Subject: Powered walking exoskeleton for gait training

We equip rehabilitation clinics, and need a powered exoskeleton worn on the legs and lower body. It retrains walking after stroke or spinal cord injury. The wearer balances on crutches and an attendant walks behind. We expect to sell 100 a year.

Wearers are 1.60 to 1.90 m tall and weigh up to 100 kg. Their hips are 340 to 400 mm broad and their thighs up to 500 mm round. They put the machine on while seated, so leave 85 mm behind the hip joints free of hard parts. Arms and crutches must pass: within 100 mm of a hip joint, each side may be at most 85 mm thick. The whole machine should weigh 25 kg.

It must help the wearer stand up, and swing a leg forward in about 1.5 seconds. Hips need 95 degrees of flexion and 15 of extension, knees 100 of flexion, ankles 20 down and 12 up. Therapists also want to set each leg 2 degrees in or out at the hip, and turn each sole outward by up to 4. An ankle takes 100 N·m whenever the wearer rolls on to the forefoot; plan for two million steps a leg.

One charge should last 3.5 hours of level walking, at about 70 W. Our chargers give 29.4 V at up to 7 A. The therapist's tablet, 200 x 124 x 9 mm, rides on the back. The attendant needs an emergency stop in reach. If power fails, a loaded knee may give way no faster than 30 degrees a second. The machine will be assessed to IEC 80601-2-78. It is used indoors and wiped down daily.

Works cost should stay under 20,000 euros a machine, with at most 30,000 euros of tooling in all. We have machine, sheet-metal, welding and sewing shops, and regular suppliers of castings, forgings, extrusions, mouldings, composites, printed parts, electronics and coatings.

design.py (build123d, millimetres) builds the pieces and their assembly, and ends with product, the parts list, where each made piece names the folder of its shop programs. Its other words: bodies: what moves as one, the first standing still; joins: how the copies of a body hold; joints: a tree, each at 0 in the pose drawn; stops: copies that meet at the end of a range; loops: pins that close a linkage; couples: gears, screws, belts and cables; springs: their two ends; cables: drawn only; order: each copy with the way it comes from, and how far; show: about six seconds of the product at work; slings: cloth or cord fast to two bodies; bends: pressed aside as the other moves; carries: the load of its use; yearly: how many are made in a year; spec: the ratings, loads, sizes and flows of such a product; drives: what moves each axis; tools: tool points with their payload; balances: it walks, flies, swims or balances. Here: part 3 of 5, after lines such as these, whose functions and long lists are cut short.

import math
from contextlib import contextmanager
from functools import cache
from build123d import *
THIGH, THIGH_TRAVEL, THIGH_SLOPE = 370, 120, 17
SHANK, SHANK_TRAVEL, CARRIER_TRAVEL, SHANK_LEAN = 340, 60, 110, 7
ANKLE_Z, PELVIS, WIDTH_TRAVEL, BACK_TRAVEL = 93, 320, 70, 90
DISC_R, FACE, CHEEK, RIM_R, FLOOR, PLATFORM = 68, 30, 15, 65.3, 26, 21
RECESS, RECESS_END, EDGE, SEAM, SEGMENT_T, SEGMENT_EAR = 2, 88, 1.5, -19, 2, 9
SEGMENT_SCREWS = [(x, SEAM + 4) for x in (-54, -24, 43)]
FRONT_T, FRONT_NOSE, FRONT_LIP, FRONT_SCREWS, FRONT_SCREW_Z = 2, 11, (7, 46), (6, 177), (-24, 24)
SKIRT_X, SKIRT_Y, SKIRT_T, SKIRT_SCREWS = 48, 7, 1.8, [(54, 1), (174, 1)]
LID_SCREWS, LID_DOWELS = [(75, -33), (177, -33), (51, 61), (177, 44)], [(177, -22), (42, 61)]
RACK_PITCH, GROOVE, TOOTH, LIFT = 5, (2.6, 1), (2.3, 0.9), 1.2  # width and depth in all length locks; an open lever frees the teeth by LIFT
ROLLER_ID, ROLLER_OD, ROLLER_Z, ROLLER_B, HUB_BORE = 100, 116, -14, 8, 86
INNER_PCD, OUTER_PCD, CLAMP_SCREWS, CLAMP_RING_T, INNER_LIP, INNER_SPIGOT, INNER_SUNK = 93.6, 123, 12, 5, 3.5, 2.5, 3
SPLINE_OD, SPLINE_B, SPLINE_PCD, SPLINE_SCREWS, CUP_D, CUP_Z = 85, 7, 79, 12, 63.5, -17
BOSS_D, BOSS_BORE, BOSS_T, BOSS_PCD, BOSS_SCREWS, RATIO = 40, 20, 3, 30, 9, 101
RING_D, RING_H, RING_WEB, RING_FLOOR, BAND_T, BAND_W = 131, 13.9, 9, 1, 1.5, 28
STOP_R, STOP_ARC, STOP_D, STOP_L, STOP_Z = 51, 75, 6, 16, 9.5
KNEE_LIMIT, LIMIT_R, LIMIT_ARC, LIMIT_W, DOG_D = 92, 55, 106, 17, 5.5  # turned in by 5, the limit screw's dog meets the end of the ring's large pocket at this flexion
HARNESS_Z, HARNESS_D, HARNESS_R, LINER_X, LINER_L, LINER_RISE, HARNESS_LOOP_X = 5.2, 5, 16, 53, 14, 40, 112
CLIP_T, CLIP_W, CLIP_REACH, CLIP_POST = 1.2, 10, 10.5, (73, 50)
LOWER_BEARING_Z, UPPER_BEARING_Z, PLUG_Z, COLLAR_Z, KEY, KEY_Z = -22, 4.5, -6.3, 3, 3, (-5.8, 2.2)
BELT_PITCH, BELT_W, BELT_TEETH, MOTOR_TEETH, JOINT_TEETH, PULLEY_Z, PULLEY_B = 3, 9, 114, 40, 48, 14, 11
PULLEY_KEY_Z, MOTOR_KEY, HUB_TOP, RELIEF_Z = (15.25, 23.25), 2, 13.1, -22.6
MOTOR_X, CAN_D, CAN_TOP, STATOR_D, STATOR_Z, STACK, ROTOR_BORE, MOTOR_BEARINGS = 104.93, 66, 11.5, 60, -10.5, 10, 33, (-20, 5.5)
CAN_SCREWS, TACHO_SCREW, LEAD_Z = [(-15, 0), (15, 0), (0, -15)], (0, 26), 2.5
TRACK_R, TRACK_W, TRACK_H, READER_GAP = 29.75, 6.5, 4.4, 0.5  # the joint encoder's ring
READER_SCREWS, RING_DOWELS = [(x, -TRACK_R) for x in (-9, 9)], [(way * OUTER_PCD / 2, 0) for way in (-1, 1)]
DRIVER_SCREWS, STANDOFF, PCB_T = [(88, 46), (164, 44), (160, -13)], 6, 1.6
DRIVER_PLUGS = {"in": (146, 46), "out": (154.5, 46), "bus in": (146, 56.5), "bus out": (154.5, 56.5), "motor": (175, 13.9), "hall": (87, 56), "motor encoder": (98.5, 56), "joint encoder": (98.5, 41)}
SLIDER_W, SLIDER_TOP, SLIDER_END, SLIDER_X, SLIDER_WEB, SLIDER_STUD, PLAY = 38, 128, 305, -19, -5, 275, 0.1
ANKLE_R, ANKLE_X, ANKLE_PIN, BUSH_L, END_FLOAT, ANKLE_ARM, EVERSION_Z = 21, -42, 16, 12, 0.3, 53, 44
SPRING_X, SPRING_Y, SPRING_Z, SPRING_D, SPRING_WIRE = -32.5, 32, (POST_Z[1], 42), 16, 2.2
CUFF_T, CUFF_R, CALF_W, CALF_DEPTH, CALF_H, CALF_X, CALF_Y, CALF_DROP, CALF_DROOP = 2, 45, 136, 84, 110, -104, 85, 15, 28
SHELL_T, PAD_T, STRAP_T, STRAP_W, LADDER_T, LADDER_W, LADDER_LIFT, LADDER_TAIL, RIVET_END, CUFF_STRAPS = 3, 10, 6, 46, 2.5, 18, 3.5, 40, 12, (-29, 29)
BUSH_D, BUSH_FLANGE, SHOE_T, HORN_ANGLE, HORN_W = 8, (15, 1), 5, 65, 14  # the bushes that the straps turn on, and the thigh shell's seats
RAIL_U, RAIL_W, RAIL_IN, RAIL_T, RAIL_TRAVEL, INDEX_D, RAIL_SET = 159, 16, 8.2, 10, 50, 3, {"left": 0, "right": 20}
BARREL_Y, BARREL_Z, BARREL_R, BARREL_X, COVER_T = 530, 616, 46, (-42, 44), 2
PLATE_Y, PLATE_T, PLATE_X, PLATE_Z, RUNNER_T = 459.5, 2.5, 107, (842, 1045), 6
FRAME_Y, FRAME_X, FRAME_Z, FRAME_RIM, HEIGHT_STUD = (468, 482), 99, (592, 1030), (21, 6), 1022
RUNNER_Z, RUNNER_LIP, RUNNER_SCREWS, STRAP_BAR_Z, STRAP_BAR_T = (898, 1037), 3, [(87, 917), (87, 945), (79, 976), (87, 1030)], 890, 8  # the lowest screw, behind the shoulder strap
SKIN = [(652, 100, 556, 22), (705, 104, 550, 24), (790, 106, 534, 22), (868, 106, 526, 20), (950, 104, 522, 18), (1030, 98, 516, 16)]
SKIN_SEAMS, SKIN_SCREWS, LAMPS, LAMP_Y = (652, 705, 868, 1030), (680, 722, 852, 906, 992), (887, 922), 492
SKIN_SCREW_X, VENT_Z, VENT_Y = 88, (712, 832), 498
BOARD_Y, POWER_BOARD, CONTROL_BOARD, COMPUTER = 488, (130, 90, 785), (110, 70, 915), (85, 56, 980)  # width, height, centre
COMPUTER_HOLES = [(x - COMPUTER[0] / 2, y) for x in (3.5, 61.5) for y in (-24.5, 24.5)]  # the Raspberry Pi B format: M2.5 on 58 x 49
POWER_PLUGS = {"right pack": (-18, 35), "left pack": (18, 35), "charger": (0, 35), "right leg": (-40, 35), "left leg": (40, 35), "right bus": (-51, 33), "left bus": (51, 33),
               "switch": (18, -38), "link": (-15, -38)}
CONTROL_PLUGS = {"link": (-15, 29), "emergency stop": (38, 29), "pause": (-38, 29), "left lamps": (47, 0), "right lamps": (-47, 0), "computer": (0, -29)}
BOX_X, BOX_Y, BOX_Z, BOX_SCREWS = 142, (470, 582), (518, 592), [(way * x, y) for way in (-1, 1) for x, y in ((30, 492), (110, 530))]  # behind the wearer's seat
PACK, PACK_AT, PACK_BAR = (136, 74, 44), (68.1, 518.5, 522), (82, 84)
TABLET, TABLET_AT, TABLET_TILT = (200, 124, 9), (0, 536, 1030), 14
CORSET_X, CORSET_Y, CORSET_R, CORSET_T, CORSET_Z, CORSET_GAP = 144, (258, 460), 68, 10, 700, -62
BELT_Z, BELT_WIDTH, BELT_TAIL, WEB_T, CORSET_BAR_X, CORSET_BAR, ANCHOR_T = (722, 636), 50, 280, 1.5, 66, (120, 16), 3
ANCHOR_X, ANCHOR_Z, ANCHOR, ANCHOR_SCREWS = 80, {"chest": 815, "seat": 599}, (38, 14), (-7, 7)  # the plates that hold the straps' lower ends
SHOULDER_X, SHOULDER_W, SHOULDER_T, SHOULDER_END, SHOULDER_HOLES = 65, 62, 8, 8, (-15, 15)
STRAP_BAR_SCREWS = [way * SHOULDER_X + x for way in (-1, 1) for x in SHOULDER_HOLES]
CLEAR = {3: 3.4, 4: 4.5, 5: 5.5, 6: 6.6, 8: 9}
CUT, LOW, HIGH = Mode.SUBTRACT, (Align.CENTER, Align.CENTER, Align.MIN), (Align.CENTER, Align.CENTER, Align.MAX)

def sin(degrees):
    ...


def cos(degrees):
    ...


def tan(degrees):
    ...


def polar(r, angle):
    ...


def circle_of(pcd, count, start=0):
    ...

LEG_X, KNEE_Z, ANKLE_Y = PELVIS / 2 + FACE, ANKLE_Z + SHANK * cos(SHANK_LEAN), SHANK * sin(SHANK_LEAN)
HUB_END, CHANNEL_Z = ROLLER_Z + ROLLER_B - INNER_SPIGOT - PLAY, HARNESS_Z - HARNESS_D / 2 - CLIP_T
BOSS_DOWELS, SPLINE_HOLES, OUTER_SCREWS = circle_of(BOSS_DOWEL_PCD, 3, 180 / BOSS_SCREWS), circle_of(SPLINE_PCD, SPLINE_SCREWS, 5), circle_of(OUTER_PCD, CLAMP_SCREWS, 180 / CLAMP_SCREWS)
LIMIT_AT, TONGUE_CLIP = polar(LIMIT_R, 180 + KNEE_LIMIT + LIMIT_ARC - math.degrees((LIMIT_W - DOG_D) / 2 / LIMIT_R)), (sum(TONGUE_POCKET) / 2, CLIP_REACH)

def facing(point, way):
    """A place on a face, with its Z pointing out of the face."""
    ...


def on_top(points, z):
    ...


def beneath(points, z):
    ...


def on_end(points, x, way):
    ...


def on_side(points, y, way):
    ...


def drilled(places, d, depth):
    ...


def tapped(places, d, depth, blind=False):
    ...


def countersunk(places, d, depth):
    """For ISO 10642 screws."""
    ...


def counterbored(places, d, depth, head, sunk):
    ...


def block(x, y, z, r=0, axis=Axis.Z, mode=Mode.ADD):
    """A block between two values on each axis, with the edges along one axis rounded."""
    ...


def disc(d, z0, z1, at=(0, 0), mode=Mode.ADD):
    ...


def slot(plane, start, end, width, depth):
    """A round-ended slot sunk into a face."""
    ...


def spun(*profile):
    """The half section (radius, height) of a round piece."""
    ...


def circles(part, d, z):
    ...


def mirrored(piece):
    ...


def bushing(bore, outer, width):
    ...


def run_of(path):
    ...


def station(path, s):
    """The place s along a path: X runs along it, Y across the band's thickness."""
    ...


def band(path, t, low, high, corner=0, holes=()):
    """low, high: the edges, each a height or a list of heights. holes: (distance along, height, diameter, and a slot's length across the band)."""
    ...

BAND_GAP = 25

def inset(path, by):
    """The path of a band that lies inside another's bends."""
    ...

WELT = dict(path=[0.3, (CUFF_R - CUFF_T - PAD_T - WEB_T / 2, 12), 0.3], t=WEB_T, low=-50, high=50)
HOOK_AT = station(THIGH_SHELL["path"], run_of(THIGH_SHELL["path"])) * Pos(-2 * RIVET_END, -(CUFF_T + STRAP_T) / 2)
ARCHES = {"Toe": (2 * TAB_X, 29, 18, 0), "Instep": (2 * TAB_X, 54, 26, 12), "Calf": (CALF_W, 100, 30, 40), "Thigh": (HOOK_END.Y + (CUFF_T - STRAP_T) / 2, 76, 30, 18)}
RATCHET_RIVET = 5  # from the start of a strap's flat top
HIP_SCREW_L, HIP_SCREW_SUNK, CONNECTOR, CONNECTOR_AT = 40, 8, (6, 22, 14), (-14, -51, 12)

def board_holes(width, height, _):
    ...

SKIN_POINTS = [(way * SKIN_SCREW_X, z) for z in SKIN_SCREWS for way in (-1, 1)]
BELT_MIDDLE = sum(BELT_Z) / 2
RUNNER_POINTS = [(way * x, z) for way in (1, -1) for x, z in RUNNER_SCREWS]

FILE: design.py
def make_back_plate():
    with BuildPart() as plate:
        block((-PLATE_X, PLATE_X), PLATE_Z, (0, PLATE_T), 16)
        drilled(on_top(RUNNER_POINTS, PLATE_T), CLEAR[4], PLATE_T)
        drilled(on_top([(x, STRAP_BAR_Z) for x in STRAP_BAR_SCREWS], PLATE_T), CLEAR[5], PLATE_T)
    return plate.part


def make_left_runner():
    """A channel behind the back plate, which slides on the frame's edge; its lip takes the pull of the shoulder straps."""
    front = PLATE_Y + PLATE_T
    with BuildPart() as runner:
        block((72, PLATE_X), (front, FRAME_Y[1] - 0.5), RUNNER_Z)
        block((60, FRAME_X - RUNNER_LIP + 0.3), FRAME_Y, RUNNER_Z, mode=CUT)
        block((60, FRAME_X), (FRAME_Y[0], FRAME_Y[1] - RUNNER_LIP + 2 * PLAY), RUNNER_Z, mode=CUT)
        slot(Plane.YZ.offset(PLATE_X), (sum(FRAME_Y) / 2, HEIGHT_STUD), (sum(FRAME_Y) / 2, HEIGHT_STUD - BACK_TRAVEL), 6.2, PLATE_X - FRAME_X)
        tapped(on_side(RUNNER_SCREWS, front, -1), 4, RUNNER_T)
    return runner.part


def make_right_runner():
    return mirrored(make_left_runner())


def make_strap_bar():
    """Lies in the loop of each shoulder strap's webbing, and clamps webbing and cloth to the back plate."""
    with BuildPart() as bar:
        block((-94, 94), (-SHOULDER_END, SHOULDER_END), (0, STRAP_BAR_T), 3)
        tapped(on_top([(x, 0) for x in STRAP_BAR_SCREWS], STRAP_BAR_T), 5, STRAP_BAR_T)
    return bar.part


def make_corset_bar():
    """Lies in a slot of the foam, and clamps the cloth and both belts to the frame."""
    with BuildPart() as bar:
        with BuildSketch():
            SlotOverall(*CORSET_BAR, rotation=90)
        extrude(amount=ANCHOR_T)
        drilled(on_top([(0, z - BELT_MIDDLE) for z in BELT_Z], ANCHOR_T), CLEAR[5], ANCHOR_T)
    return bar.part


def make_anchor_plate():
    with BuildPart() as plate:
        block((-ANCHOR[0] / 2, ANCHOR[0] / 2), (-ANCHOR[1] / 2, ANCHOR[1] / 2), (0, ANCHOR_T), 3)
        drilled(on_top([(x, 0) for x in ANCHOR_SCREWS], ANCHOR_T), CLEAR[4], ANCHOR_T)
    return plate.part


@cache
def back_skin(wall):
    with BuildPart() as skin:
        for z, half, rear, r in SKIN:
            with BuildSketch(Plane.XY.offset(z)) as section:
                with Locations((0, FRAME_Y[1] - 10)):
                    Rectangle(2 * (half - wall), rear - wall - FRAME_Y[1] + 10, align=(Align.CENTER, Align.MIN))
                fillet(section.vertices().group_by(Axis.Y)[-1], r - wall)
        loft()
    return skin.part


SWITCH_AT, SWITCH_FACE, SWITCH_WALL, HOLDER_SCREWS = (0, 680), 556, 7, [(-40, 1000), (40, 1000)]
LAMP_FACE, VENT_FACE, HOLDER_FACE = 107, 103, 522

def back_cover(k):
    """One of the three covers that are cut from the rear skin, screwed on from the frame's side."""
    low, high = SKIN_SEAMS[k] + 0.2, SKIN_SEAMS[k + 1] - 0.2
    points = [p for p in SKIN_POINTS if low < p[1] < high]
    with BuildPart() as room:
        add(back_skin(COVER_T))
        block((-120, 120), (0, 600), (SKIN_SEAMS[-1] - COVER_T, 1100), mode=CUT)
        for x, z in points:
            block((x - math.copysign(5, x), math.copysign(120, x)), (FRAME_Y[1], FRAME_Y[1] + 9), (z - 5, z + 5), mode=CUT)
        for way in (-1, 1):
            block((way * (VENT_FACE - 3), way * 120), (VENT_Y - 14, VENT_Y + 14), (VENT_Z[0] - 3, VENT_Z[1] + 3), mode=CUT)
        with Locations(*on_side([SWITCH_AT], SWITCH_FACE, 1)):
            Cylinder(14, SWITCH_WALL, align=HIGH, mode=CUT)
        for x, z in HOLDER_SCREWS:
            block((x - 6, x + 6), (HOLDER_FACE - 10, 600), (z - 6, z + 6), mode=CUT)
    with BuildPart() as cover:
        add(back_skin(0))
        with Locations(*on_side(HOLDER_SCREWS, HOLDER_FACE, 1)):
            Cylinder(6, 8, align=HIGH)
        with Locations(*on_side([SWITCH_AT], SWITCH_FACE, 1)):
            Cylinder(14, 5, align=HIGH)
        for way in (-1, 1):
            block((way * (LAMP_FACE - 3), way * LAMP_FACE), (LAMP_Y - 6, LAMP_Y + 6), (LAMPS[0] - 14, LAMPS[1] + 26), 5.5, Axis.X)
        add(room.part, mode=CUT)
        block((-120, 120), (FRAME_Y[1], 600), (low, high), mode=Mode.INTERSECT)
        drilled(on_side(points, FRAME_Y[1], -1), 4, 7)
        drilled(on_side(HOLDER_SCREWS, HOLDER_FACE, 1), 5, 8)
        drilled(on_side([SWITCH_AT], SWITCH_FACE, 1), 16.2, 12)
        for way in (-1, 1):
            drilled(on_end([(LAMP_Y, z) for z in LAMPS], way * LAMP_FACE, way), 5.1, 8)
            for z in LAMPS:  # each lamp lies in an oblong window
                block((way * (LAMP_FACE - 0.8), way * 120), (LAMP_Y - 3.8, LAMP_Y + 3.8), (z - 9, z + 9), 3.5, Axis.X, CUT)
            block((way * VENT_FACE, way * 120), (VENT_Y - 12, VENT_Y + 12), VENT_Z, 4, Axis.X, CUT)
            block((way * 90, way * 120), (VENT_Y - 7, VENT_Y + 7), (VENT_Z[0] + 22, VENT_Z[1] - 8), 3, Axis.X, CUT)
    return cover.part


def make_lower_back_cover():
    return back_cover(0)


def make_middle_back_cover():
    return back_cover(1)


def make_upper_back_cover():
    return back_cover(2)


def make_side_vent():
    """A ribbed grille over the air opening in each side of the back."""
    half = (VENT_Z[1] - VENT_Z[0]) / 2 - 0.3
    with BuildPart() as vent:
        block((-half, half), (-11.7, 11.7), (0, 14), 4)
        fillet(vent.edges().group_by(Axis.Z)[-1], 3)
        block((2.5 - half, half - 2.5), (-9, 9), (0, 11), 2, mode=CUT)
        with Locations((0, 0, 14)), GridLocations(5, 0, 21, 1):
            Box(2, 30, 4, align=HIGH, mode=CUT)
    return vent.part


CHARGE_AT, DOOR_Z = (0, BOX_Z[0] + 57), BOX_Z[0] + COVER_T
BOX_LID_SCREWS = [(x, y) for x in (16 - BOX_X, 0, BOX_X - 16) for y in (BOX_Y[0] + 5, BOX_Y[1] - 5)]
PACK_BAR_SCREWS = [(way * PACK_BAR[0], PACK_AT[1] + end * PACK_BAR[1] / 2) for way in (-1, 1) for end in (-1, 1)]


def make_battery_case():
    """Hangs under the pelvis beam, open below; a finger reaches the plugs in the bay behind the packs."""
    roof, (x, y, low), (_, depth, height) = BOX_Z[1] - COVER_T, PACK_AT, PACK
    with BuildPart() as case:
        block((-BOX_X, BOX_X), BOX_Y, (DOOR_Z, BOX_Z[1]), 10)
        fillet(case.edges().group_by(Axis.Z)[-1], 4)
        block((COVER_T - BOX_X, BOX_X - COVER_T), (BOX_Y[0] + COVER_T, BOX_Y[1] - COVER_T), (BOX_Z[0], roof), 8, mode=CUT)
        for point in BOX_LID_SCREWS:
            disc(8, DOOR_Z, DOOR_Z + 10, point)
        for point in BOX_SCREWS:
            disc(16, roof - 2, roof, point)
        for way in (-1, 1):  # ribs that locate the packs, and take the screws of their bars
            for middle, width in ((x - 24, 2), (PACK_BAR[0], 8), (x + 52, 2)):
                block((way * (middle - width / 2), way * (middle + width / 2)), (BOX_Y[0] + 1, BOX_Y[1] - 1), (low, roof if width < 8 else low + 10))
            block((0, way * (x + PACK[0] / 2 + 0.2)), (y - depth / 2 - 0.2, y + depth / 2 + 0.2), (BOX_Z[0], low + height), mode=CUT)
            block((way * (x + PACK[0] / 2 + 0.2), way * (BOX_X - 1)), (y - 1, y + 1), (low, roof))
        block((-x, x), (y + depth / 2, BOX_Y[1] - COVER_T), (low + 12, roof), mode=CUT)
        drilled(beneath(BOX_LID_SCREWS, DOOR_Z) + beneath(PACK_BAR_SCREWS, low), 4, 7)
        drilled(on_top(BOX_SCREWS, BOX_Z[1]), CLEAR[4], 4)
        drilled([Pos(0, BARREL_Y - 5, BOX_Z[1])], 22, COVER_T)
        drilled(on_side([CHARGE_AT], BOX_Y[1], 1), 16.2, COVER_T)
    return case.part


def make_pack_bar():
    """Keeps a pack in the case when the door is off."""
    with BuildPart() as bar:
        block((-7, 7), (-PACK_BAR[1] / 2 - 4, PACK_BAR[1] / 2 + 4), (0, COVER_T), 2)
        countersunk(on_top([(0, way * PACK_BAR[1] / 2) for way in (-1, 1)], COVER_T), 3, COVER_T)
    return bar.part


def make_battery_door():
    with BuildPart() as door:
        block((-BOX_X, BOX_X), BOX_Y, (0, COVER_T), 10)
        drilled(on_top(BOX_LID_SCREWS, COVER_T), CLEAR[3], COVER_T)
    return door.part


def make_battery_pack():
    with BuildPart() as pack:
        Box(*PACK, align=LOW)
        fillet(pack.edges(), 4)
        block((-6, 6), (0, PACK[1] / 2 + 12), (PACK[2] / 2 - 5, PACK[2] / 2 + 5))  # its keyed socket
    return pack.part


TABLET_PLACE = Pos(TABLET_AT) * Rot(TABLET_TILT - 90, 0, 0)  # Z out of the screen


def make_tablet_holder():
    """A tray with a lip along each long edge, on a wedge; the tablet slides in from the side."""
    w, h, t = TABLET
    with BuildPart() as tray:
        block((-w / 2 - 3, w / 2 + 4), (-h / 2 - 3, h / 2 + 3), (-2.5, t + 2.5), 6)
        block((-w / 2, w), (-h / 2 - 0.2, h / 2), (0, t + 0.3), mode=CUT)
        block((4 - w / 2, w), (4 - h / 2, h / 2 - 4), (0, t + 3), 4, mode=CUT)
        for way in (-1, 1):
            block((-90, -58), (way * 12, way * (h / 2 - 14)), (-3, 0), 6, mode=CUT)
            block((58, w), (way * 12, way * (h / 2 - 14)), (-3, 0), 6, mode=CUT)
        with BuildSketch(Plane.XZ):  # the barb on the tongue that is left between them stands higher than the tablet's rounded edge
            Polygon((w / 2 + 0.2, -2.5), (w / 2 + 10, -2.5), (w / 2 + 10, 0), (w / 2 + 1.5, 3.5), (w / 2 + 0.2, 3.5), align=None)
        extrude(amount=12, both=True)
    with BuildPart() as holder:
        add(tray.part.moved(TABLET_PLACE))
        for x, z in HOLDER_SCREWS:
            block((x - 9, x + 9), (HOLDER_FACE, HOLDER_FACE + 30), (z - 12, z + 12), 4, Axis.Y)
        add(Solid.make_box(w, h, 60, Plane((-w / 2, -h / 2, 0))).moved(TABLET_PLACE) & Solid.make_box(120, 100, 40, Plane((-60, 500, HOLDER_SCREWS[0][1] - 20))), mode=CUT)
        counterbored(on_side(HOLDER_SCREWS, HOLDER_FACE + 30, 1), 4, 30, 8, 26)
    return holder.part


def make_tablet():
    with BuildPart() as tablet:
        w, h, t = TABLET
        block((-w / 2, w / 2), (-h / 2, h / 2), (0, t), 8)
    return tablet.part


def plain_board(sizes, holes=None, d=3.2):
    with BuildPart() as board:
        block((-sizes[0] / 2, sizes[0] / 2), (-sizes[1] / 2, sizes[1] / 2), (0, PCB_T), 2)
        drilled(on_top(holes or board_holes(*sizes), PCB_T), d, PCB_T)
    return board.part


def make_power_board():
    return plain_board(POWER_BOARD)


def make_control_board():
    return plain_board(CONTROL_BOARD)


def make_computer_module():
    with BuildPart() as module:
        add(plain_board(COMPUTER, COMPUTER_HOLES, 2.75))
        block((-22, 14), (-18, 18), (PCB_T, 8))
        block((20, 40), (-16, 16), (PCB_T, 11))
    return module.part


# ---------------------------------------------------------------- corset and harness
CORSET_FLAT, CORSET_SIDE = CORSET_X - CORSET_R, CORSET_Y[1] - CORSET_Y[0] - 2 * CORSET_R


def wing(front, low, high):
    """A padded half of the corset, from the spine round the flank to the front."""
    return dict(path=[CORSET_FLAT - 1, (CORSET_R, 90), CORSET_SIDE, (CORSET_R, 90), front], t=CORSET_T, low=low, high=high)


RIGHT_WING = wing(CORSET_FLAT + CORSET_GAP - 1, [-90, -90, -90, -96, -112], [88, 98, 102, 76, 56])
LEFT_WING = wing(CORSET_FLAT - CORSET_GAP - 1, [-88, -95, -78, -50, -58, -68], [90, 90, 90, 94, 120, 122])  # its Z points down
RIGHT_WING["holes"] = [(CORSET_BAR_X - 1, BELT_MIDDLE - CORSET_Z, CORSET_BAR[1] + 1, CORSET_BAR[0] + 1)]
LEFT_WING["holes"] = [(CORSET_BAR_X - 1, CORSET_Z - BELT_MIDDLE, CORSET_BAR[1] + 1, CORSET_BAR[0] + 1)]
BELT_R, BUCKLE_X, BUCKLE_BAR = CORSET_R + CORSET_T / 2 + 1.5 * WEB_T, -44, 4
BUCKLE_L = {50: 62, 38: 56, 25: 46}  # by the width of the webbing; its end bars are 5 wide
TURN = ((BUCKLE_BAR + WEB_T) / 2, -180)  # webbing goes round a buckle's bar, and back as a tail to pull on
BELT_FRONT = CORSET_FLAT + BUCKLE_X - BUCKLE_L[BELT_WIDTH] / 2 + 5


def webbing(width, *path, screws=()):
    return dict(path=list(path), t=WEB_T, low=-width / 2, high=width / 2, holes=list(screws))


ROUND_THE_BACK, BELT_SCREW = [CORSET_FLAT - 1, (BELT_R, 90), CORSET_SIDE, (BELT_R, 90)], [(CORSET_BAR_X - 1, 0, CLEAR[5])]
TAIL_R = BELT_R + 2 * TURN[0]
RIGHT_BELT = webbing(BELT_WIDTH, *ROUND_THE_BACK, BELT_FRONT, TURN, BELT_FRONT, (TAIL_R, -90), CORSET_SIDE, (TAIL_R, -round(math.degrees((BELT_TAIL - CORSET_SIDE) / TAIL_R)) + 90), 1, screws=BELT_SCREW)
LEFT_BELT = webbing(BELT_WIDTH, *ROUND_THE_BACK, CORSET_FLAT - BUCKLE_X - BUCKLE_L[BELT_WIDTH] / 2 + 8, screws=BELT_SCREW)
STAY, TAIL, LUMBAR_WELT = webbing(25, 150), webbing(25, 215), webbing(6, 220)
SHOULDER = dict(path=[21, (21, 152), 215], t=SHOULDER_T, low=-SHOULDER_W / 2, high=SHOULDER_W / 2, corner=4)
PAD_START = 2 * SHOULDER_END + 0.5  # the foam begins above the strap bar
SHOULDER_PAD = {**SHOULDER, "path": [SHOULDER["path"][0] - PAD_START, *SHOULDER["path"][1:]]}
FOLD_R, LAP, WEB_OUT = (ANCHOR_T + WEB_T) / 2, 1.5, SHOULDER_T / 2 + 1.5 * WEB_T  # LAP: the length of a box-stitched lap, in widths of its webbing
# The shoulder's webbing is sewn to the pad's inside, goes round the strap bar, and runs along the whole strap to the buckle.
SHOULDER_LOOP = [2, (SHOULDER["path"][1][0] - WEB_OUT + WEB_T, -SHOULDER["path"][1][1]), SHOULDER["path"][0], (FOLD_R, 90), 2 * (WEB_OUT - FOLD_R) - WEB_T, (FOLD_R, 90)]
SHOULDER_WEB = webbing(25, *SHOULDER_LOOP, *inset(SHOULDER["path"][:2], -WEB_OUT), 230, screws=[(run_of(SHOULDER_LOOP) + SHOULDER_END, 0, CLEAR[5])])
BINDING = webbing(3.4, *inset(SHOULDER_PAD["path"][:2], -WEB_OUT), SHOULDER["path"][2] - SHOULDER["corner"])
RIGHT_LEG_STRAP, LEFT_LEG_STRAP, LEG_STRAP_WAY, LEG_STRAP_DROP = webbing(38, 26, (25, 55), 214, (40, -55), 54), webbing(38, 30, (20, -16), 235), 225, 29
# The straps that start in a sewn loop round an anchor plate: one hangs inside the corset and goes up to a shoulder strap, one lies on the seat and meets a leg strap
SEAT_LOOP = [LAP * 38, (FOLD_R, -45), 2.2, (FOLD_R, 45), ANCHOR[1] + 0.5, (FOLD_R, 180)]
CHEST_LOOP = [LAP * 25, (FOLD_R, -90), ANCHOR[1] + 2.1, (FOLD_R, 180)]


def looped(width, loop, *path):
    """The screws go through both sides of the loop, and the plate between them."""
    return webbing(width, *loop, *path, screws=[(s, x, CLEAR[4]) for s in (run_of(loop[:-1]) - ANCHOR[1] / 2, run_of(loop) + ANCHOR[1] / 2) for x in ANCHOR_SCREWS])


def before(loop):
    """Where a strap starts, seen from the end of its loop."""
    return station(loop, run_of(loop)).inverse()


SEAT_STRAP = looped(38, SEAT_LOOP, 98, (30, 90), 165)
SHOULDER_ROOT = Plane((SHOULDER_X, PLATE_Y - WEB_T / 2 - WEB_OUT, STRAP_BAR_Z - SHOULDER_END), (0, 0, 1), (1, 0, 0)).location
SHOULDER_WEB_AT = SHOULDER_ROOT * Pos(0, -WEB_OUT, ANCHOR_X - SHOULDER_X) * before(SHOULDER_LOOP)
CHEST_BUCKLE_AT = SHOULDER_WEB_AT * station(SHOULDER_WEB["path"], run_of(SHOULDER_WEB["path"])) * Pos(BUCKLE_L[25] / 2 - 8, -WEB_T / 2) * Rot(90, 0, 0)


def anchor_root(name, way):
    """Where a strap leaves its loop: X runs down the frame, and Y forward."""
    return Plane((way * ANCHOR_X, FRAME_Y[0] - WEB_T / 2, ANCHOR_Z[name] + ANCHOR[1] / 2), (0, 0, -1), (-1, 0, 0)).location


def chest_strap(r=55, step=20):
    end, slant = (anchor_root("chest", 1).inverse() * CHEST_BUCKLE_AT * Pos(BUCKLE_L[25] / 2, 0, -WEB_T / 2)).position, 180 - SHOULDER["path"][1][1]
    return looped(25, CHEST_LOOP, ANCHOR[1] + 1, (5, 90), end.Y - r * (1 + cos(slant)) - step - 5, (step, -90), end.X + r * sin(slant) - ANCHOR[1] - 6 - step, (r, 180 + slant), 5, TURN, 5, (r + 2 * TURN[0], -120), 1)


def facing_cloth(pad, **changes):
    """The nylon that is laminated to the outside of a foam pad."""
    return {**pad, "t": WEB_T, "path": inset(pad["path"], -(pad["t"] + WEB_T) / 2), **changes}


RIGHT_CLOTH = facing_cloth(RIGHT_WING, holes=[(CORSET_BAR_X - 1, z - CORSET_Z, CLEAR[5]) for z in BELT_Z])
LEFT_CLOTH = facing_cloth(LEFT_WING, holes=[(CORSET_BAR_X - 1, CORSET_Z - z, CLEAR[5]) for z in BELT_Z])
SHOULDER_CLOTH = facing_cloth(SHOULDER, holes=[(SHOULDER_END, z, CLEAR[5]) for z in SHOULDER_HOLES])


def make_right_corset_cloth():
    return band(**RIGHT_CLOTH)


def make_left_corset_cloth():
    return band(**LEFT_CLOTH)


def make_shoulder_cloth():
    return band(**SHOULDER_CLOTH)


def make_right_corset_wing():
    return band(**RIGHT_WING)


def make_left_corset_wing():
    return band(**LEFT_WING)


def make_right_belt():
    return band(**RIGHT_BELT)


def make_left_belt():
    return band(**LEFT_BELT)


def make_corset_stay():
    return band(**STAY)


def make_front_tail():
    return band(**TAIL)


def make_shoulder_pad():
    return band(**SHOULDER_PAD)


def make_shoulder_binding():
    return band(**BINDING)


def make_lumbar_welt():
    return band(**LUMBAR_WELT)


def make_shoulder_webbing():
    return band(**SHOULDER_WEB)


def make_right_leg_strap():
    return band(**RIGHT_LEG_STRAP)


def make_left_leg_strap():
    return band(**LEFT_LEG_STRAP)


def make_seat_strap():
    return band(**SEAT_STRAP)


def make_chest_strap():
    return band(**chest_strap())


def make_lumbar_pad():
    with BuildPart() as pad:
        with BuildSketch() as outline:
            Rectangle(2 * CORSET_FLAT - 12, 226)
            fillet(outline.vertices().group_by(Axis.Y)[-1], 55)
            fillet(outline.vertices().group_by(Axis.Y)[0], 20)
        extrude(amount=LUMBAR_T)
    return pad.part


LUMBAR_Z, LUMBAR_T, LUMBAR_SEAMS = 726, 15, (-22, 22)


def make_yoke_pad():
    with BuildPart() as pad:
        block((-80, 80), (-16, 16), (0, 12), 12)
    return pad.part


def buckle(web, socket=True, plug=True):
    """A side-release buckle, shut, or one of its halves. The plug's end, on -X, has the bar that holds the set length."""
    end, side = BUCKLE_L[web] / 2, web / 2 + 4
    with BuildPart() as clip:
        if socket:
            block((11 - end, end - 11), (-side, side), (0, 11), 4)
            fillet(clip.edges().group_by(Axis.Z)[-1], 2.5)
            block((0, end), (-side, side), (0, BUCKLE_BAR), 4)
            block((13 - end if plug else -end, end - 13), (2 - side, side - 2), (1.5, 9.4), mode=CUT)
            for way in (-1, 1):
                disc(0.7 * end, 1.5, 11, (3, way * (side + 4)), CUT)
        if plug:
            block((-end, 13 - end), (-side, side), (0, BUCKLE_BAR), 4)
            for y in (6 - side, 0, side - 6):
                block((11 - end, 0.35 * end), (y - 2, y + 2), (2.5, 8.5))
        for way in [-1] * plug + [1] * socket:
            block((way * (end - 9), way * (end - 5)), (-web / 2 - 0.5, web / 2 + 0.5), (0, 11), mode=CUT)
    return clip.part


def make_strap_adjuster():
    with BuildPart() as adjuster:
        block((-15, 15), (-16, 16), (0, 6), 3)
        for x in (-7, 7):
            block((x - 2.5, x + 2.5), (-12.5, 12.5), (0, 6), mode=CUT)
    return adjuster.part


# ---------------------------------------------------------------- bought parts, to their catalogue sizes
def socket_screw(d, length, head, key):
    """The origin is the face that bears on the work; head is its outline from the shank upward."""
    top = head[-1][1]
    with BuildPart() as screw:
        revolve(spun((0, -length), (0.4 * d, -length), (d / 2, 0.1 * d - length), *head, (0, top)))
        with BuildSketch(Plane.XY.offset(top)):
            RegularPolygon(key / 2, 6, major_radius=False)
        extrude(amount=-0.4 * d, mode=CUT)
    return screw.part


def cap_screw(d, length):
    r = {3: 5.5, 4: 7, 5: 8.5, 6: 10}[d] / 2
    return socket_screw(d, length, [(d / 2, 0), (r, 0), (r, 0.9 * d), (0.9 * r, d)], {3: 2.5, 4: 3, 5: 4, 6: 5}[d])


def button_screw(d, length):
    r, h = {2.5: 4.7, 3: 5.7, 4: 7.6, 5: 9.5, 6: 10.5}[d] / 2, 0.55 * d
    return socket_screw(d, length, [(d / 2, 0), (r, 0), (r, 0.15 * h), (0.8 * r, 0.65 * h), (0.5 * r, h)], {2.5: 1.5, 3: 2, 4: 2.5, 5: 3, 6: 4}[d])


def sunk_screw(d, length):
    return socket_screw(d, length, [(d / 2, -0.62 * d), (1.12 * d, 0)], {3: 2, 4: 2.5}[d])


def set_screw(d, length):
    return socket_screw(d, length, [(d / 2, 0)], d / 2)


def hexagon(flats, height, bore=0, shank=(0, 0)):
    with BuildPart() as piece:
        with BuildSketch():
            RegularPolygon(flats / 2, 6, major_radius=False)
        extrude(amount=height)
        if bore:
            disc(bore, 0.5 * bool(shank[0]), height, mode=CUT)
        if shank[0]:
            disc(shank[0], -shank[1], 0)
    return piece.part


def dowel(d, length):
    with BuildPart() as pin:
        disc(d, 0, length)
        chamfer(pin.edges().filter_by(GeomType.CIRCLE), 0.4)
    return pin.part


def make_stop_pin():
    """ISO 8734; the lead lies on z = 0."""
    with BuildPart() as pin:
        disc(STOP_D, 1.2, STOP_L)
        fillet(circles(pin, STOP_D, STOP_L), 0.08 * STOP_D)
        Cone(STOP_D / 2 - 1.2 * tan(15), STOP_D / 2, 1.2, align=LOW)
    return pin.part


def rivet(grip):
    with BuildPart() as piece:
        with BuildSketch(Plane.XZ):
            with BuildLine():
                Polyline((3.5, 0), (2, 0), (2, -grip), (3.5, -grip))
                RadiusArc((3.5, -grip), (0, -grip - 2.4), 3.75)
                Line((0, -grip - 2.4), (0, 2.4))
                RadiusArc((0, 2.4), (3.5, 0), 3.75)
            make_face()
        revolve()
    return piece.part


def make_hip_screw():
    """ISO 7379; the origin is the shoulder's end."""
    with BuildPart() as screw:
        top = HIP_SCREW_L + 5.5
        revolve(spun((0, -11), (2.4, -11), (3, -10.4), (3, -2.6), (2.2, -2.6), (2.2, 0), (3.79, 0), (3.99, 0.2), (3.99, HIP_SCREW_L), (6.5, HIP_SCREW_L), (6.5, top - 0.6), (5.9, top), (0, top)))
        with BuildSketch(Plane.XY.offset(top)):
            RegularPolygon(2, 6, major_radius=False)
        extrude(amount=-3.3, mode=CUT)
    return screw.part


def make_hip_connector():
    with BuildPart() as pair:
        Box(*CONNECTOR)
        fillet(pair.edges().filter_by(Axis.Y), 2)
    return pair.part


CAM_R = 7.5


def cam_handle(reach=66, width=18):
    """Shut. The origin is under its cam, and it points along X; its pivot lies LIFT above the cam's centre."""
    with BuildPart() as handle:
        with BuildSketch(Plane.XZ):
            with Locations((0, CAM_R)):
                Circle(CAM_R)
            with BuildLine():
                Polyline((reach, 9.5), (reach, 6.5), (reach / 2, 7), (4, 6), (0, 2 * CAM_R))
                ThreePointArc((0, 2 * CAM_R), (reach / 2, 11), (reach, 9.5))
            make_face()
        extrude(amount=width / 2, both=True)
        block((-8, 5), (-3.1, 3.1), (0, 16), mode=CUT)
        drilled(on_side([(0, CAM_R + LIFT)], width / 2, 1), 5.05, width)
    return handle.part


def cam_stud(length, width=18, pin=5):
    """The stud of a cam lever, with its pivot pin."""
    with BuildPart() as stud:
        disc(6, -length, CAM_R + LIFT + 3.5)
        with Locations(Pos(0, 0, CAM_R + LIFT) * Rot(90, 0, 0)):
            Cylinder(pin / 2, width)
    return stud.part


def cam_lever(stud):
    with BuildPart() as lever:
        add(cam_handle())
        add(cam_stud(stud, pin=5.1))
    return lever.part


def knob(d, length, head, point=0):
    """A knurled knob on a steel stud; point: the length of its dog point."""
    with BuildPart() as screw:
        disc(head, 0, 6)
        chamfer(screw.edges().filter_by(GeomType.CIRCLE), 0.8)
        with PolarLocations(head / 2, 18):
            Box(1.2, 1.4, 6, align=LOW, mode=CUT)
        disc(d, point - length, 0)
        if point:
            disc(INDEX_D, -length, 0)
    return screw.part


def make_e_clip():
    with BuildPart() as clip:
        add(bushing(8, 16, 1))
        block((0, 9), (-3.3, 3.3), (0, 1), mode=CUT)
    return clip.part


def make_flanged_bush():
    with BuildPart() as bush:
        disc(ANKLE_PIN + 2, 1 - BUSH_L, 0)
        chamfer(bush.edges().filter_by(GeomType.CIRCLE).sort_by(Axis.Z)[0], 0.6, 0.6 * tan(20), reference=bush.faces().filter_by(GeomType.CYLINDER)[0])
        disc(ANKLE_PIN + 8, 0, 1)
        disc(ANKLE_PIN, 1 - BUSH_L, 1, mode=CUT)
        chamfer(circles(bush, ANKLE_PIN, 1), 0.5)
    return bush.part


def make_harness_clip():
    """Its origin lies under the screw; the harness runs along X, CLIP_REACH toward +Y."""
    r = HARNESS_D / 2 + CLIP_T
    with BuildPart() as clip:
        with BuildSketch(Plane.YZ):
            with Locations((-CLIP_W / 2, 0)):
                Rectangle(CLIP_REACH + CLIP_W / 2, 2 * CLIP_T, align=Align.MIN)  # its two legs, screwed shut
            with Locations((CLIP_REACH, r)):
                Circle(r)
                Circle(HARNESS_D / 2, mode=CUT)
        extrude(amount=CLIP_W / 2, both=True)
        fillet(clip.edges().filter_by(Axis.Z).group_by(Axis.Y)[0], 0.4 * CLIP_W)
        disc(4.4, 0, 2 * CLIP_T, mode=CUT)
    return clip.part


def make_limit_screw():
    """ISO 4028; the origin is the middle of its top face."""
    with BuildPart() as screw:
        add(set_screw(8, 12))
        disc(DOG_D, -16, -12)
    return screw.part


def make_return_spring():
    return bushing(SPRING_D - 2 * SPRING_WIRE, SPRING_D, SPRING_Z[1] - SPRING_Z[0])


def panel_part(head, height, depth):
    """A button or socket with an M16 x 1 barrel."""
    with BuildPart() as part:
        disc(head, 0, height)
        chamfer(circles(part, head, height), 0.8)
        disc(16, -10, 0)
        disc(14, -depth, 0)
        disc(12, height - 0.5, height, mode=CUT)
    return part.part


def make_emergency_stop():
    with BuildPart() as stop:
        revolve(spun((0, -28), (7, -28), (7, -10), (8, -10), (8, 0), (10, 0), (10, 5), (7, 5), (7, 11), (15, 13), (15, 20), (11, 24), (0, 25)))
    return stop.part


def make_lamp():
    with BuildPart() as lamp:
        disc(5, -7, 1.5)
        fillet(circles(lamp, 5, 1.5), 2)
    return lamp.part


def insert(d, outer, length=6):
    with BuildPart() as bush:
        disc(outer, -length, 0)
        disc(d, -length, 0, mode=CUT)
    return bush.part


# ---------------------------------------------------------------- where each copy goes, in the order of assembly
PLACES, BODIES, JOINS, FASTENERS, OPEN, HAND = {}, {"back": []}, [], {}, [[]], [1]


def sided(v):
    """A point or direction of the left side, on the side that is being built."""
    v = Vector(v)
    return [round(c, 4) for c in (HAND[0] * v.X, v.Y, v.Z)]


def axis_of(place, local=(0, 0, 1)):
    return (place * Pos(local)).position - place.position


def reflected(place, own):
    """The same place on the right side, for a piece that is symmetric about its plane own, or is mirrored in it."""
    origin, x, z = [Vector(sided((place * Pos(Vertex(*p).mirror(own).center())).position)) for p in ((0, 0, 0), (1000, 0, 0), (0, 0, 1000))]
    return Plane(origin, x - origin, z - origin).location


def put(name, body, places, way=None, travel=80, own=Plane.XZ, to=None, how=None, along=False):
    """Copies go in from way (else along their own Z) and are joined to the copy named; along: in one step with the last."""
    copies = []
    for place in places if isinstance(places, list) else [places]:
        PLACES.setdefault(name, []).append(place if HAND[0] > 0 else reflected(place, own))
        copies.append(f"{name}-{len(PLACES[name])}")
        BODIES.setdefault(body, []).append(copies[-1])
        step = {"put": [copies[-1]], "from": sided(axis_of(place) if way is None else way), "travel": travel}
        if along or len(copies) > 1 and OPEN[-1][-1]["from"] == step["from"]:
            OPEN[-1][-1]["put"] += step["put"]
        else:
            OPEN[-1].append(step)
        if to:
            JOINS.append([copies[-1], to, how])
    return copies[0]


@contextmanager
def group(name, way, travel=150):
    """What is put in here is built aside first."""
    OPEN.append([])
    yield
    steps = OPEN.pop()
    OPEN[-1] += [{"group": name, "steps": steps}, {"put": ["@" + name], "from": sided(way), "travel": travel}]


def threaded(name, body, place, own=Plane.XZ, to=None, how=None):
    """A strap that is bent into its place."""
    copy = put(name, body, place, own=own, to=to, how=how)
    OPEN[-1][-1] = {"put": [copy], "in_place": "threaded"}
    return copy


def screws(kind, d, length, body, places):
    name = f"{kind} screw M{d}x{length}"
    FASTENERS[name] = {"bought": f"{dict(Cap='ISO4762', Button='ISO7380', Sunk='ISO10642', Set='ISO4026')[kind]} M{d}x{length}"}
    return put(name, body, places, travel=length + 14)


def washered(length, body, places):
    """M4 screws that bear on plastic."""
    put("Large washer M4", body, places, travel=14)
    screws("Button", 4, length, body, [p * Pos(0, 0, 1) for p in places])


def within(frame, places):
    return [frame * p for p in places]


def ball_bearing(size, outer_body, inner_body, place, way, seat=None, shaft=None):
    """Both rings are slid in and held by retaining compound."""
    outer = put(f"Bearing {size} outer ring", outer_body, place, way, 60, to=seat, how="glue")
    return outer, put(f"Bearing {size} inner ring", inner_body, place, to=shaft, how="glue", along=True)


def lever(name, body, point, out, handle):
    """A cam lever on its thrust washer."""
    place = Plane(point, handle, out).location
    washer = put("Thrust washer", body, place, travel=30)
    put(name, body, place * Pos(0, 0, 3), travel=60)
    return washer


def working_lever(kind, name, body, point, out, handle, seat):
    """A cam lever whose stud is screwed into body, and whose handle opens by a quarter turn; its cam bears on the copy seat."""
    place = Plane(point, handle, out).location
    put(f"{kind} cam stud", body, place, travel=60)
    cam = put(f"{kind} cam handle", name, place, along=True)
    joint(name, "hinge", body, name, (place * Pos(0, 0, CAM_R + LIFT)).position, axis_of(place, (0, -1, 0)), (0, 90), holds_by=[cam, seat])
    return cam


JOINTS, STOPS, COUPLES, LOOPS, DRIVES, SPRINGS, SLINGS, CABLES, TOOLS = [], [], [], [], [], [], [], [], []


def stop(name, at, *between):
    STOPS.append({"joint": name, "at": at, "between": list(between)})


def joint(name, kind, on, moves, at, axis, limits=None, mirror_sense=True, **more):
    sense = HAND[0] if kind == "hinge" and mirror_sense else 1
    JOINTS.append({"name": name, "type": kind, "on": on, "moves": moves, "at": sided(at), "axis": [sense * c for c in sided(axis)], **({"range": list(limits)} if limits else {}), **more})


def foot_up(side):
    """Settings that would push the foot into the floor are made with the foot raised."""
    return {f"{side} knee": -60}


def cable(d, *through):
    """through: (body, frame, points in that frame)."""
    CABLES.append({"d": d, "finish": "black rubber", "through": [[body, sided((frame * Pos(p)).position)] for body, frame, points in through for p in points]})


def driver_plug(name, height=9.5):
    return *DRIVER_PLUGS[name], STANDOFF + PCB_T - PLATFORM + height


def back_plug(board, name):
    (x, y), height = (POWER_PLUGS if board is POWER_BOARD else CONTROL_PLUGS)[name], 9.5 if name.endswith(("pack", "charger", "leg", "link")) else 7
    return x, BOARD_Y + PCB_T + height, board[2] - y


def key_seat(r, width, ends):
    return Plane((r - 0.6 * width, 0, sum(ends) / 2), (0, 0, 1), (1, 0, 0)).location


def harness_clip(body, place):
    put("Harness clip", body, place, travel=30)
    screws("Button", 4, 8, body, place * Pos(0, 0, 2 * CLIP_T))

def drive_module(name, half, case, output, tongue, stops, ratio):
    """Builds one drive in its thigh half; case and output are the bodies of its housing and its output ring."""
    up, down, ring, motor = axis_of(half), -axis_of(half), half * Rot(0, 0, tongue), half * Pos(MOTOR_X, 0, 0)
    shaft_body, rotor_body = f"{name} input", f"{name} rotor"
    housing = put("Drive housing", case, half)
    put("Dowel 4x12", case, within(half, on_top(LID_DOWELS, CHEEK - 6.5)), to=housing, how="press")
    with group(f"{name} clamp ring", up, 60):
        clamp = put("Outer clamp ring", output, ring * Pos(0, 0, ROLLER_Z - CLAMP_RING_T))
        put("Dowel 3x10", output, within(ring, on_top(RING_DOWELS, ROLLER_Z - CLAMP_RING_T)), travel=20, to=clamp, how="press")
    put("Crossed roller outer ring", output, half * Pos(0, 0, ROLLER_Z))
    put("Crossed roller inner ring", case, half * Pos(0, 0, ROLLER_Z), along=True)
    put("Inner clamp ring", case, half * Pos(0, 0, ROLLER_Z + ROLLER_B))
    screws("Cap", 3, 10, case, within(half, on_top(circle_of(INNER_PCD, CLAMP_SCREWS), ROLLER_Z + ROLLER_B + INNER_LIP - INNER_SUNK)))
    _, lower = ball_bearing(688, case, shaft_body, half * Pos(0, 0, LOWER_BEARING_Z), up, housing)
    put("Drive dowel", case, within(half, on_top(BOSS_DOWELS, CUP_Z + BOSS_T - 10.2)), travel=20, to=housing, how="press")
    flexspline = put("Flexspline", case, half)  # on three dowels; its screws are class 12.9, tightened to 4 N m
    put("Flexspline washer", case, half * Pos(0, 0, CUP_Z + BOSS_T))
    screws("Cap", 4, 12, case, within(half, on_top(circle_of(BOSS_PCD, BOSS_SCREWS), CUP_Z + BOSS_T + 2)))
    with group(f"{name} input", up, 80):
        shaft = put("Input shaft", shaft_body, half)
        put("Key 3x8", shaft_body, half * key_seat(5, KEY, KEY_Z), travel=15)
        plug = put("Wave generator", shaft_body, half, down)
        put("E-clip", shaft_body, half * Pos(0, 0, PLUG_Z - 1), axis_of(half, (-1, 0, 0)), 20, to=shaft, how="snap")
    JOINS.append([lower, shaft, "glue"])
    with group(f"{name} output", up, 80):
        carrier = put("Output ring", output, ring)
        ball_bearing(6801, output, shaft_body, half * Pos(0, 0, UPPER_BEARING_Z), down, carrier, shaft)
        spline = put("Circular spline", output, ring * Pos(0, 0, -SPLINE_B), down)
        screws("Cap", 3, 12, output, within(ring, beneath(SPLINE_HOLES, -SPLINE_B)))
        if ratio < 0:
            put("Cable liner", output, ring, travel=30, to=carrier, how="glue")
            harness_clip(output, ring * Pos(*TONGUE_CLIP, CHANNEL_Z) * Rot(0, 0, 180))
        put("Shaft seal", output, half * Pos(0, 0, HUB_TOP - 3.1), to=carrier, how="press")
        put("Joint encoder ring", output, half * Pos(0, 0, RING_WEB), to=carrier, how="glue")
        put("Joint band", output, ring * Rot(0, 0, BAND_GAP) * Pos(RING_D / 2 + BAND_T / 2, -0.5, 0) * Rot(0, 0, 90), to=carrier, how="glue")
    screws("Cap", 3, 20, output, within(ring, on_top(OUTER_SCREWS, RING_FLOOR)))
    with group(f"{name} motor", up, 80):
        can = put("Motor can", case, motor)
        _, lower = ball_bearing(688, case, rotor_body, motor * Pos(0, 0, MOTOR_BEARINGS[0]), up, can)
        put("Motor windings", case, motor * Pos(0, 0, STATOR_Z) * Rot(180, 0, 0), up)
        stator = put("Motor stator", case, motor * Pos(0, 0, STATOR_Z), to=can, how="glue", along=True)
        put("Motor windings", case, motor * Pos(0, 0, STATOR_Z + STACK), along=True)
        with group(f"{name} rotor", up, 60):
            spindle = put("Motor shaft", rotor_body, motor)
            rotor = put("Motor rotor", rotor_body, motor * Pos(0, 0, STATOR_Z - 2), to=spindle, how="glue")
        JOINS.append([lower, spindle, "glue"])
        upper, _ = ball_bearing(688, case, rotor_body, motor * Pos(0, 0, MOTOR_BEARINGS[1]), up, None, spindle)
        JOINS.append([upper, put("Motor cap", case, motor, to=can, how="press"), "glue"])
        put("Motor encoder ring", rotor_body, motor * Pos(0, 0, CAN_TOP + 0.5), to=spindle, how="glue")
        put("Motor encoder reader", case, motor)
        screws("Button", 3, 8, case, within(motor, on_top([TACHO_SCREW], CAN_TOP + 2)))
    screws("Cap", 4, 10, case, within(motor, beneath(CAN_SCREWS, 4.5 - FACE)))
    put("Key 3x8", shaft_body, half * key_seat(5, KEY, PULLEY_KEY_Z), travel=15)
    big = put("Joint pulley", shaft_body, half * Pos(0, 0, PULLEY_Z), travel=30)
    screws("Set", 4, 10, shaft_body, within(half, on_end([(0, PULLEY_Z + PULLEY_B / 2)], 15 + 0.4 * KEY, 1)))
    put("Key 2x8", rotor_body, motor * key_seat(4, MOTOR_KEY, PULLEY_KEY_Z), travel=15)
    small = put("Motor pulley", rotor_body, motor * Pos(0, 0, PULLEY_Z), travel=30)
    screws("Set", 4, 10, rotor_body, within(motor, on_end([(0, PULLEY_Z + PULLEY_B / 2)], 14 + 0.4 * MOTOR_KEY, 1)))
    belt = put("Timing belt", case, half * Pos(0, 0, PULLEY_Z + 1))
    OPEN[-1][-1] = {"put": [belt], "in_place": "wound"}  # hooked round the motor's pulley and slid over the plain one with the motor slid in, then tensioned
    put("Standoff", case, within(half, on_top(DRIVER_SCREWS, -PLATFORM)))
    put("Driver board", case, half * Pos(0, 0, STANDOFF - PLATFORM))
    screws("Button", 3, 6, case, within(half, on_top(DRIVER_SCREWS, STANDOFF + PCB_T - PLATFORM)))
    if ratio < 0:
        harness_clip(case, half * Pos(*CLIP_POST, CHEEK))
    with group(f"{name} lid", up, 60):
        lid = put("Drive lid", case, half)
        put("Stop pin", case, within(half, beneath([polar(STOP_R, a) for a in stops], STOP_Z + STOP_L)), down, 30, to=lid, how="press")
        put("Joint encoder reader", case, half, down, 30)
        screws("Button", 3, 8, case, within(half, beneath(READER_SCREWS, PLATFORM - 3)))
    screws("Sunk", 4, 25, case, within(half, on_top(LID_SCREWS[:-1], FACE)))
    screws("Sunk", 4, 20, case, within(half, on_top(LID_SCREWS[-1:], FACE - RECESS)))
    put("Limit screw", case, half * Pos(*LIMIT_AT, CHEEK + 16), travel=30)  # drawn backed out; in a hip it only plugs its hole
    for way, cover in ((1, "Segment cover"), (-1, "Housing segment cover")):
        face = half * Rot(0, 90 - 90 * way, 0)
        put(cover, case, face * Pos(0, 0, FACE - SEGMENT_T), travel=20)
        screws("Sunk", 3, 6, case, within(face, on_top([(way * x, y) for x, y in SEGMENT_SCREWS], FACE)))
        put("Axis cap", case, face * Pos(0, 0, FACE), travel=20)
    front = half * Pos(0, DISC_R, 0) * Rot(-90, 0, 0)
    put("Hip front cover" if ratio < 0 else "Knee front cover", case, front, travel=20)
    screws("Sunk", 3, 6, case, within(front, on_top([(x, y) for x in FRONT_SCREWS for y in FRONT_SCREW_Z], FRONT_T)))
    put("Rear cover", case, half, axis_of(half, (0.7, -0.7, 0)), 100)
    screws("Button", 3, 6, case, within(half, on_top(SKIRT_SCREWS, FACE + SKIRT_T) + beneath(SKIRT_SCREWS, -FACE - SKIRT_T)))
    joint(shaft_body, "hinge", case, shaft_body, half.position, up)
    joint(rotor_body, "hinge", case, rotor_body, motor.position, up)
    COUPLES.append({"follows": shaft_body, "drive": name, "ratio": ratio, "between": [plug, spline if ratio > 0 else flexspline], "unit": True})
    COUPLES.append({"follows": rotor_body, "drive": shaft_body, "between": [small, big], "belt": belt})
    # 0.5 N m lasting and 1.4 at peak, through 1.2 x 101 at 70 %; the driver holds the peak under the reducer's rating
    DRIVES.append({"joint": name, "by": [stator, rotor], "rated": 42, "peak": 100, "speed": 150, "brake": False})
    for k, (y, z) in enumerate(circle_of(2.4, 3)):  # the three phases, 1.5 mm2 each
        plug = Vector(driver_plug("motor", 16)) + (0, 3.5 * (k - 1))
        cable(2, (case, half, [(MOTOR_X + 29, y - 0.6, LEAD_Z + z), (MOTOR_X + 38, y - 0.6, LEAD_Z + z), (154, plug.Y - 11, 7 + z), (165, plug.Y - 4, 11), (172.5, plug.Y - 1, 9), plug]))
    cable(1.6, (case, half, [(MOTOR_X + 29, 2, LEAD_Z), (MOTOR_X + 33, 2.2, LEAD_Z), (142, 7, 2), (143, 14, 2), (139, 25, 1), (128, 38, 0), (105, 48, 0), (90, 54, -1), driver_plug("hall", 4)]))
    cable(2, (case, half, [(MOTOR_X, 30, CAN_TOP + 1), (MOTOR_X, 38, CAN_TOP), (101, 52, 3), driver_plug("motor encoder", 4)]))
    cable(2, (case, half, [(13, -TRACK_R, 18), (30, -TRACK_R, 18), (47, -29, 18.5), (57, -24.8, 18), (65, -24.4, 16), (69.5, -23, 10), (70, -15, 5), (69.5, 10, 4), (76, 30, 2), (92, 39, 0), driver_plug("joint encoder", 4)]))
    return housing, lid


def strap_set(kind, body, frame, root=None):
    """frame: amid the arch, level with the ladder strap's rivet, X toward the crown and Y toward that rivet. root: where the padded strap starts, if not opposite."""
    span, rise, r, _ = ARCHES[kind]
    root = root or frame * Pos(-RIVET_END, -(span + STRAP_T) / 2, 0)
    seat = frame * Plane((rise + STRAP_T / 2, r + RATCHET_RIVET - (span + STRAP_T) / 2, 0), (0, 1, 0), (1, 0, 0)).location
    pivots = [("Strap bush", root * facing((RIVET_END, -STRAP_T / 2, 0), (0, -1, 0)), STRAP_T), ("Ladder bush", frame * facing((0, span / 2 + LADDER_T, 0), (0, 1, 0)), LADDER_T)]
    with group(f"{body} strap {len(BODIES[body])}", axis_of(frame, (1, 0, 0)), 140):
        put(f"{kind} strap", body, root, own=Plane.XY)
        put("Ratchet", body, seat, travel=30)
        put("Ratchet lever", body, seat, along=True)
        under = seat * facing((0, 0, -STRAP_T), (0, 0, -1))
        put("Large washer M4", body, under, travel=14)
        put("Rivet 4x8", body, under * Pos(0, 0, 1), travel=14)
        threaded(f"{kind} ladder strap", body, frame * Pos(-RIVET_END, (span + LADDER_T) / 2, 0), Plane.XY)
        for bush, place, _ in {"Calf": pivots, "Thigh": pivots[1:]}.get(kind, []):
            put(bush, body, place, travel=14)
    if kind == "Thigh":  # its strap is first hooked round the shell's lip
        put("Strap bush", body, pivots[0][1], travel=14)
    for _, place, t in pivots:
        if kind in ("Calf", "Thigh"):
            put(f"Rivet 4x{BUSH_FLANGE[1] + t + CUFF_T:g}", body, place * Pos(0, 0, BUSH_FLANGE[1]), travel=14)
        else:
            washered(12 if t == STRAP_T else 8, body, [place])


def cuff_set(kind, body, tip, shell, pad, droop):
    """tip: at the shell's outer tip, X toward its back, Y inward and Z along the limb."""
    forward, path = axis_of(tip, (-1, 0, 0)), shell["path"]
    symmetry = lambda line: Plane.XY if kind == "Thigh" else Plane(station(line, run_of(line) / 2) * Plane.YZ.location)
    plate = put(f"{kind} shell", body, tip, forward, 120, symmetry(path))
    seats = [tip * station(path, s) * facing((0, CUFF_T / 2, z), (0, 1, 0)) for s, z, d in shell["holes"] if d == CLEAR[4]]
    if kind == "Thigh":
        screws("Button", 4, 16, body, seats[:2])
        screws("Button", 4, 6, body, seats[2:-1])
        horns = seats[-1:]
    else:
        screws("Button", 4, 8, body, seats[:2])
        horns = seats[2:]
    screws("Button", 4, 8, body, [seat * Pos(0, 0, 0.15) for seat in horns])  # the rim of the head bears in the bend
    inside = tip * Pos(0, (CUFF_T + PAD_T) / 2, 0)
    with group(f"{body} pad", forward, 120):
        cushion = put(f"{kind} pad", body, inside, own=symmetry(pad["path"]))
        for s in (run_of(pad["path"][:2]) - 12, run_of(pad["path"][:3]) + 1):
            put("Pad welt", body, inside * station(pad["path"], s) * Pos(-WELT["path"][0], (PAD_T + WEB_T) / 2), forward, 30, Plane.XY, cushion, "glue")
    JOINS.append([cushion, plate, "glue"])  # on hook-and-loop tape, to come off for washing
    for z in CUFF_STRAPS:
        arch = tip * Pos(RIVET_END, (ARCHES[kind][0] - CUFF_T) / 2, z) * Rot(0, 0, 180) * Rot(0, droop, 0)
        strap_set(kind, body, arch, tip * Pos(0, 0, z) * HOOK_AT if kind == "Thigh" else None)


THIGH_AT = Plane((LEG_X, 0, KNEE_Z), (0, cos(THIGH_SLOPE), sin(THIGH_SLOPE)), (1, 0, 0)).location
SHANK_AT, FOOT_AT, BARREL_AT = Pos(LEG_X, 0, KNEE_Z) * Rot(SHANK_LEAN, 0, 0), Pos(LEG_X, ANKLE_Y, ANKLE_Z), Pos(LEG_X, BARREL_Y, BARREL_Z)
OUT, BACK, UP, WORLD = Vector(1, 0, 0), Vector(0, 1, 0), Vector(0, 0, 1), Location()
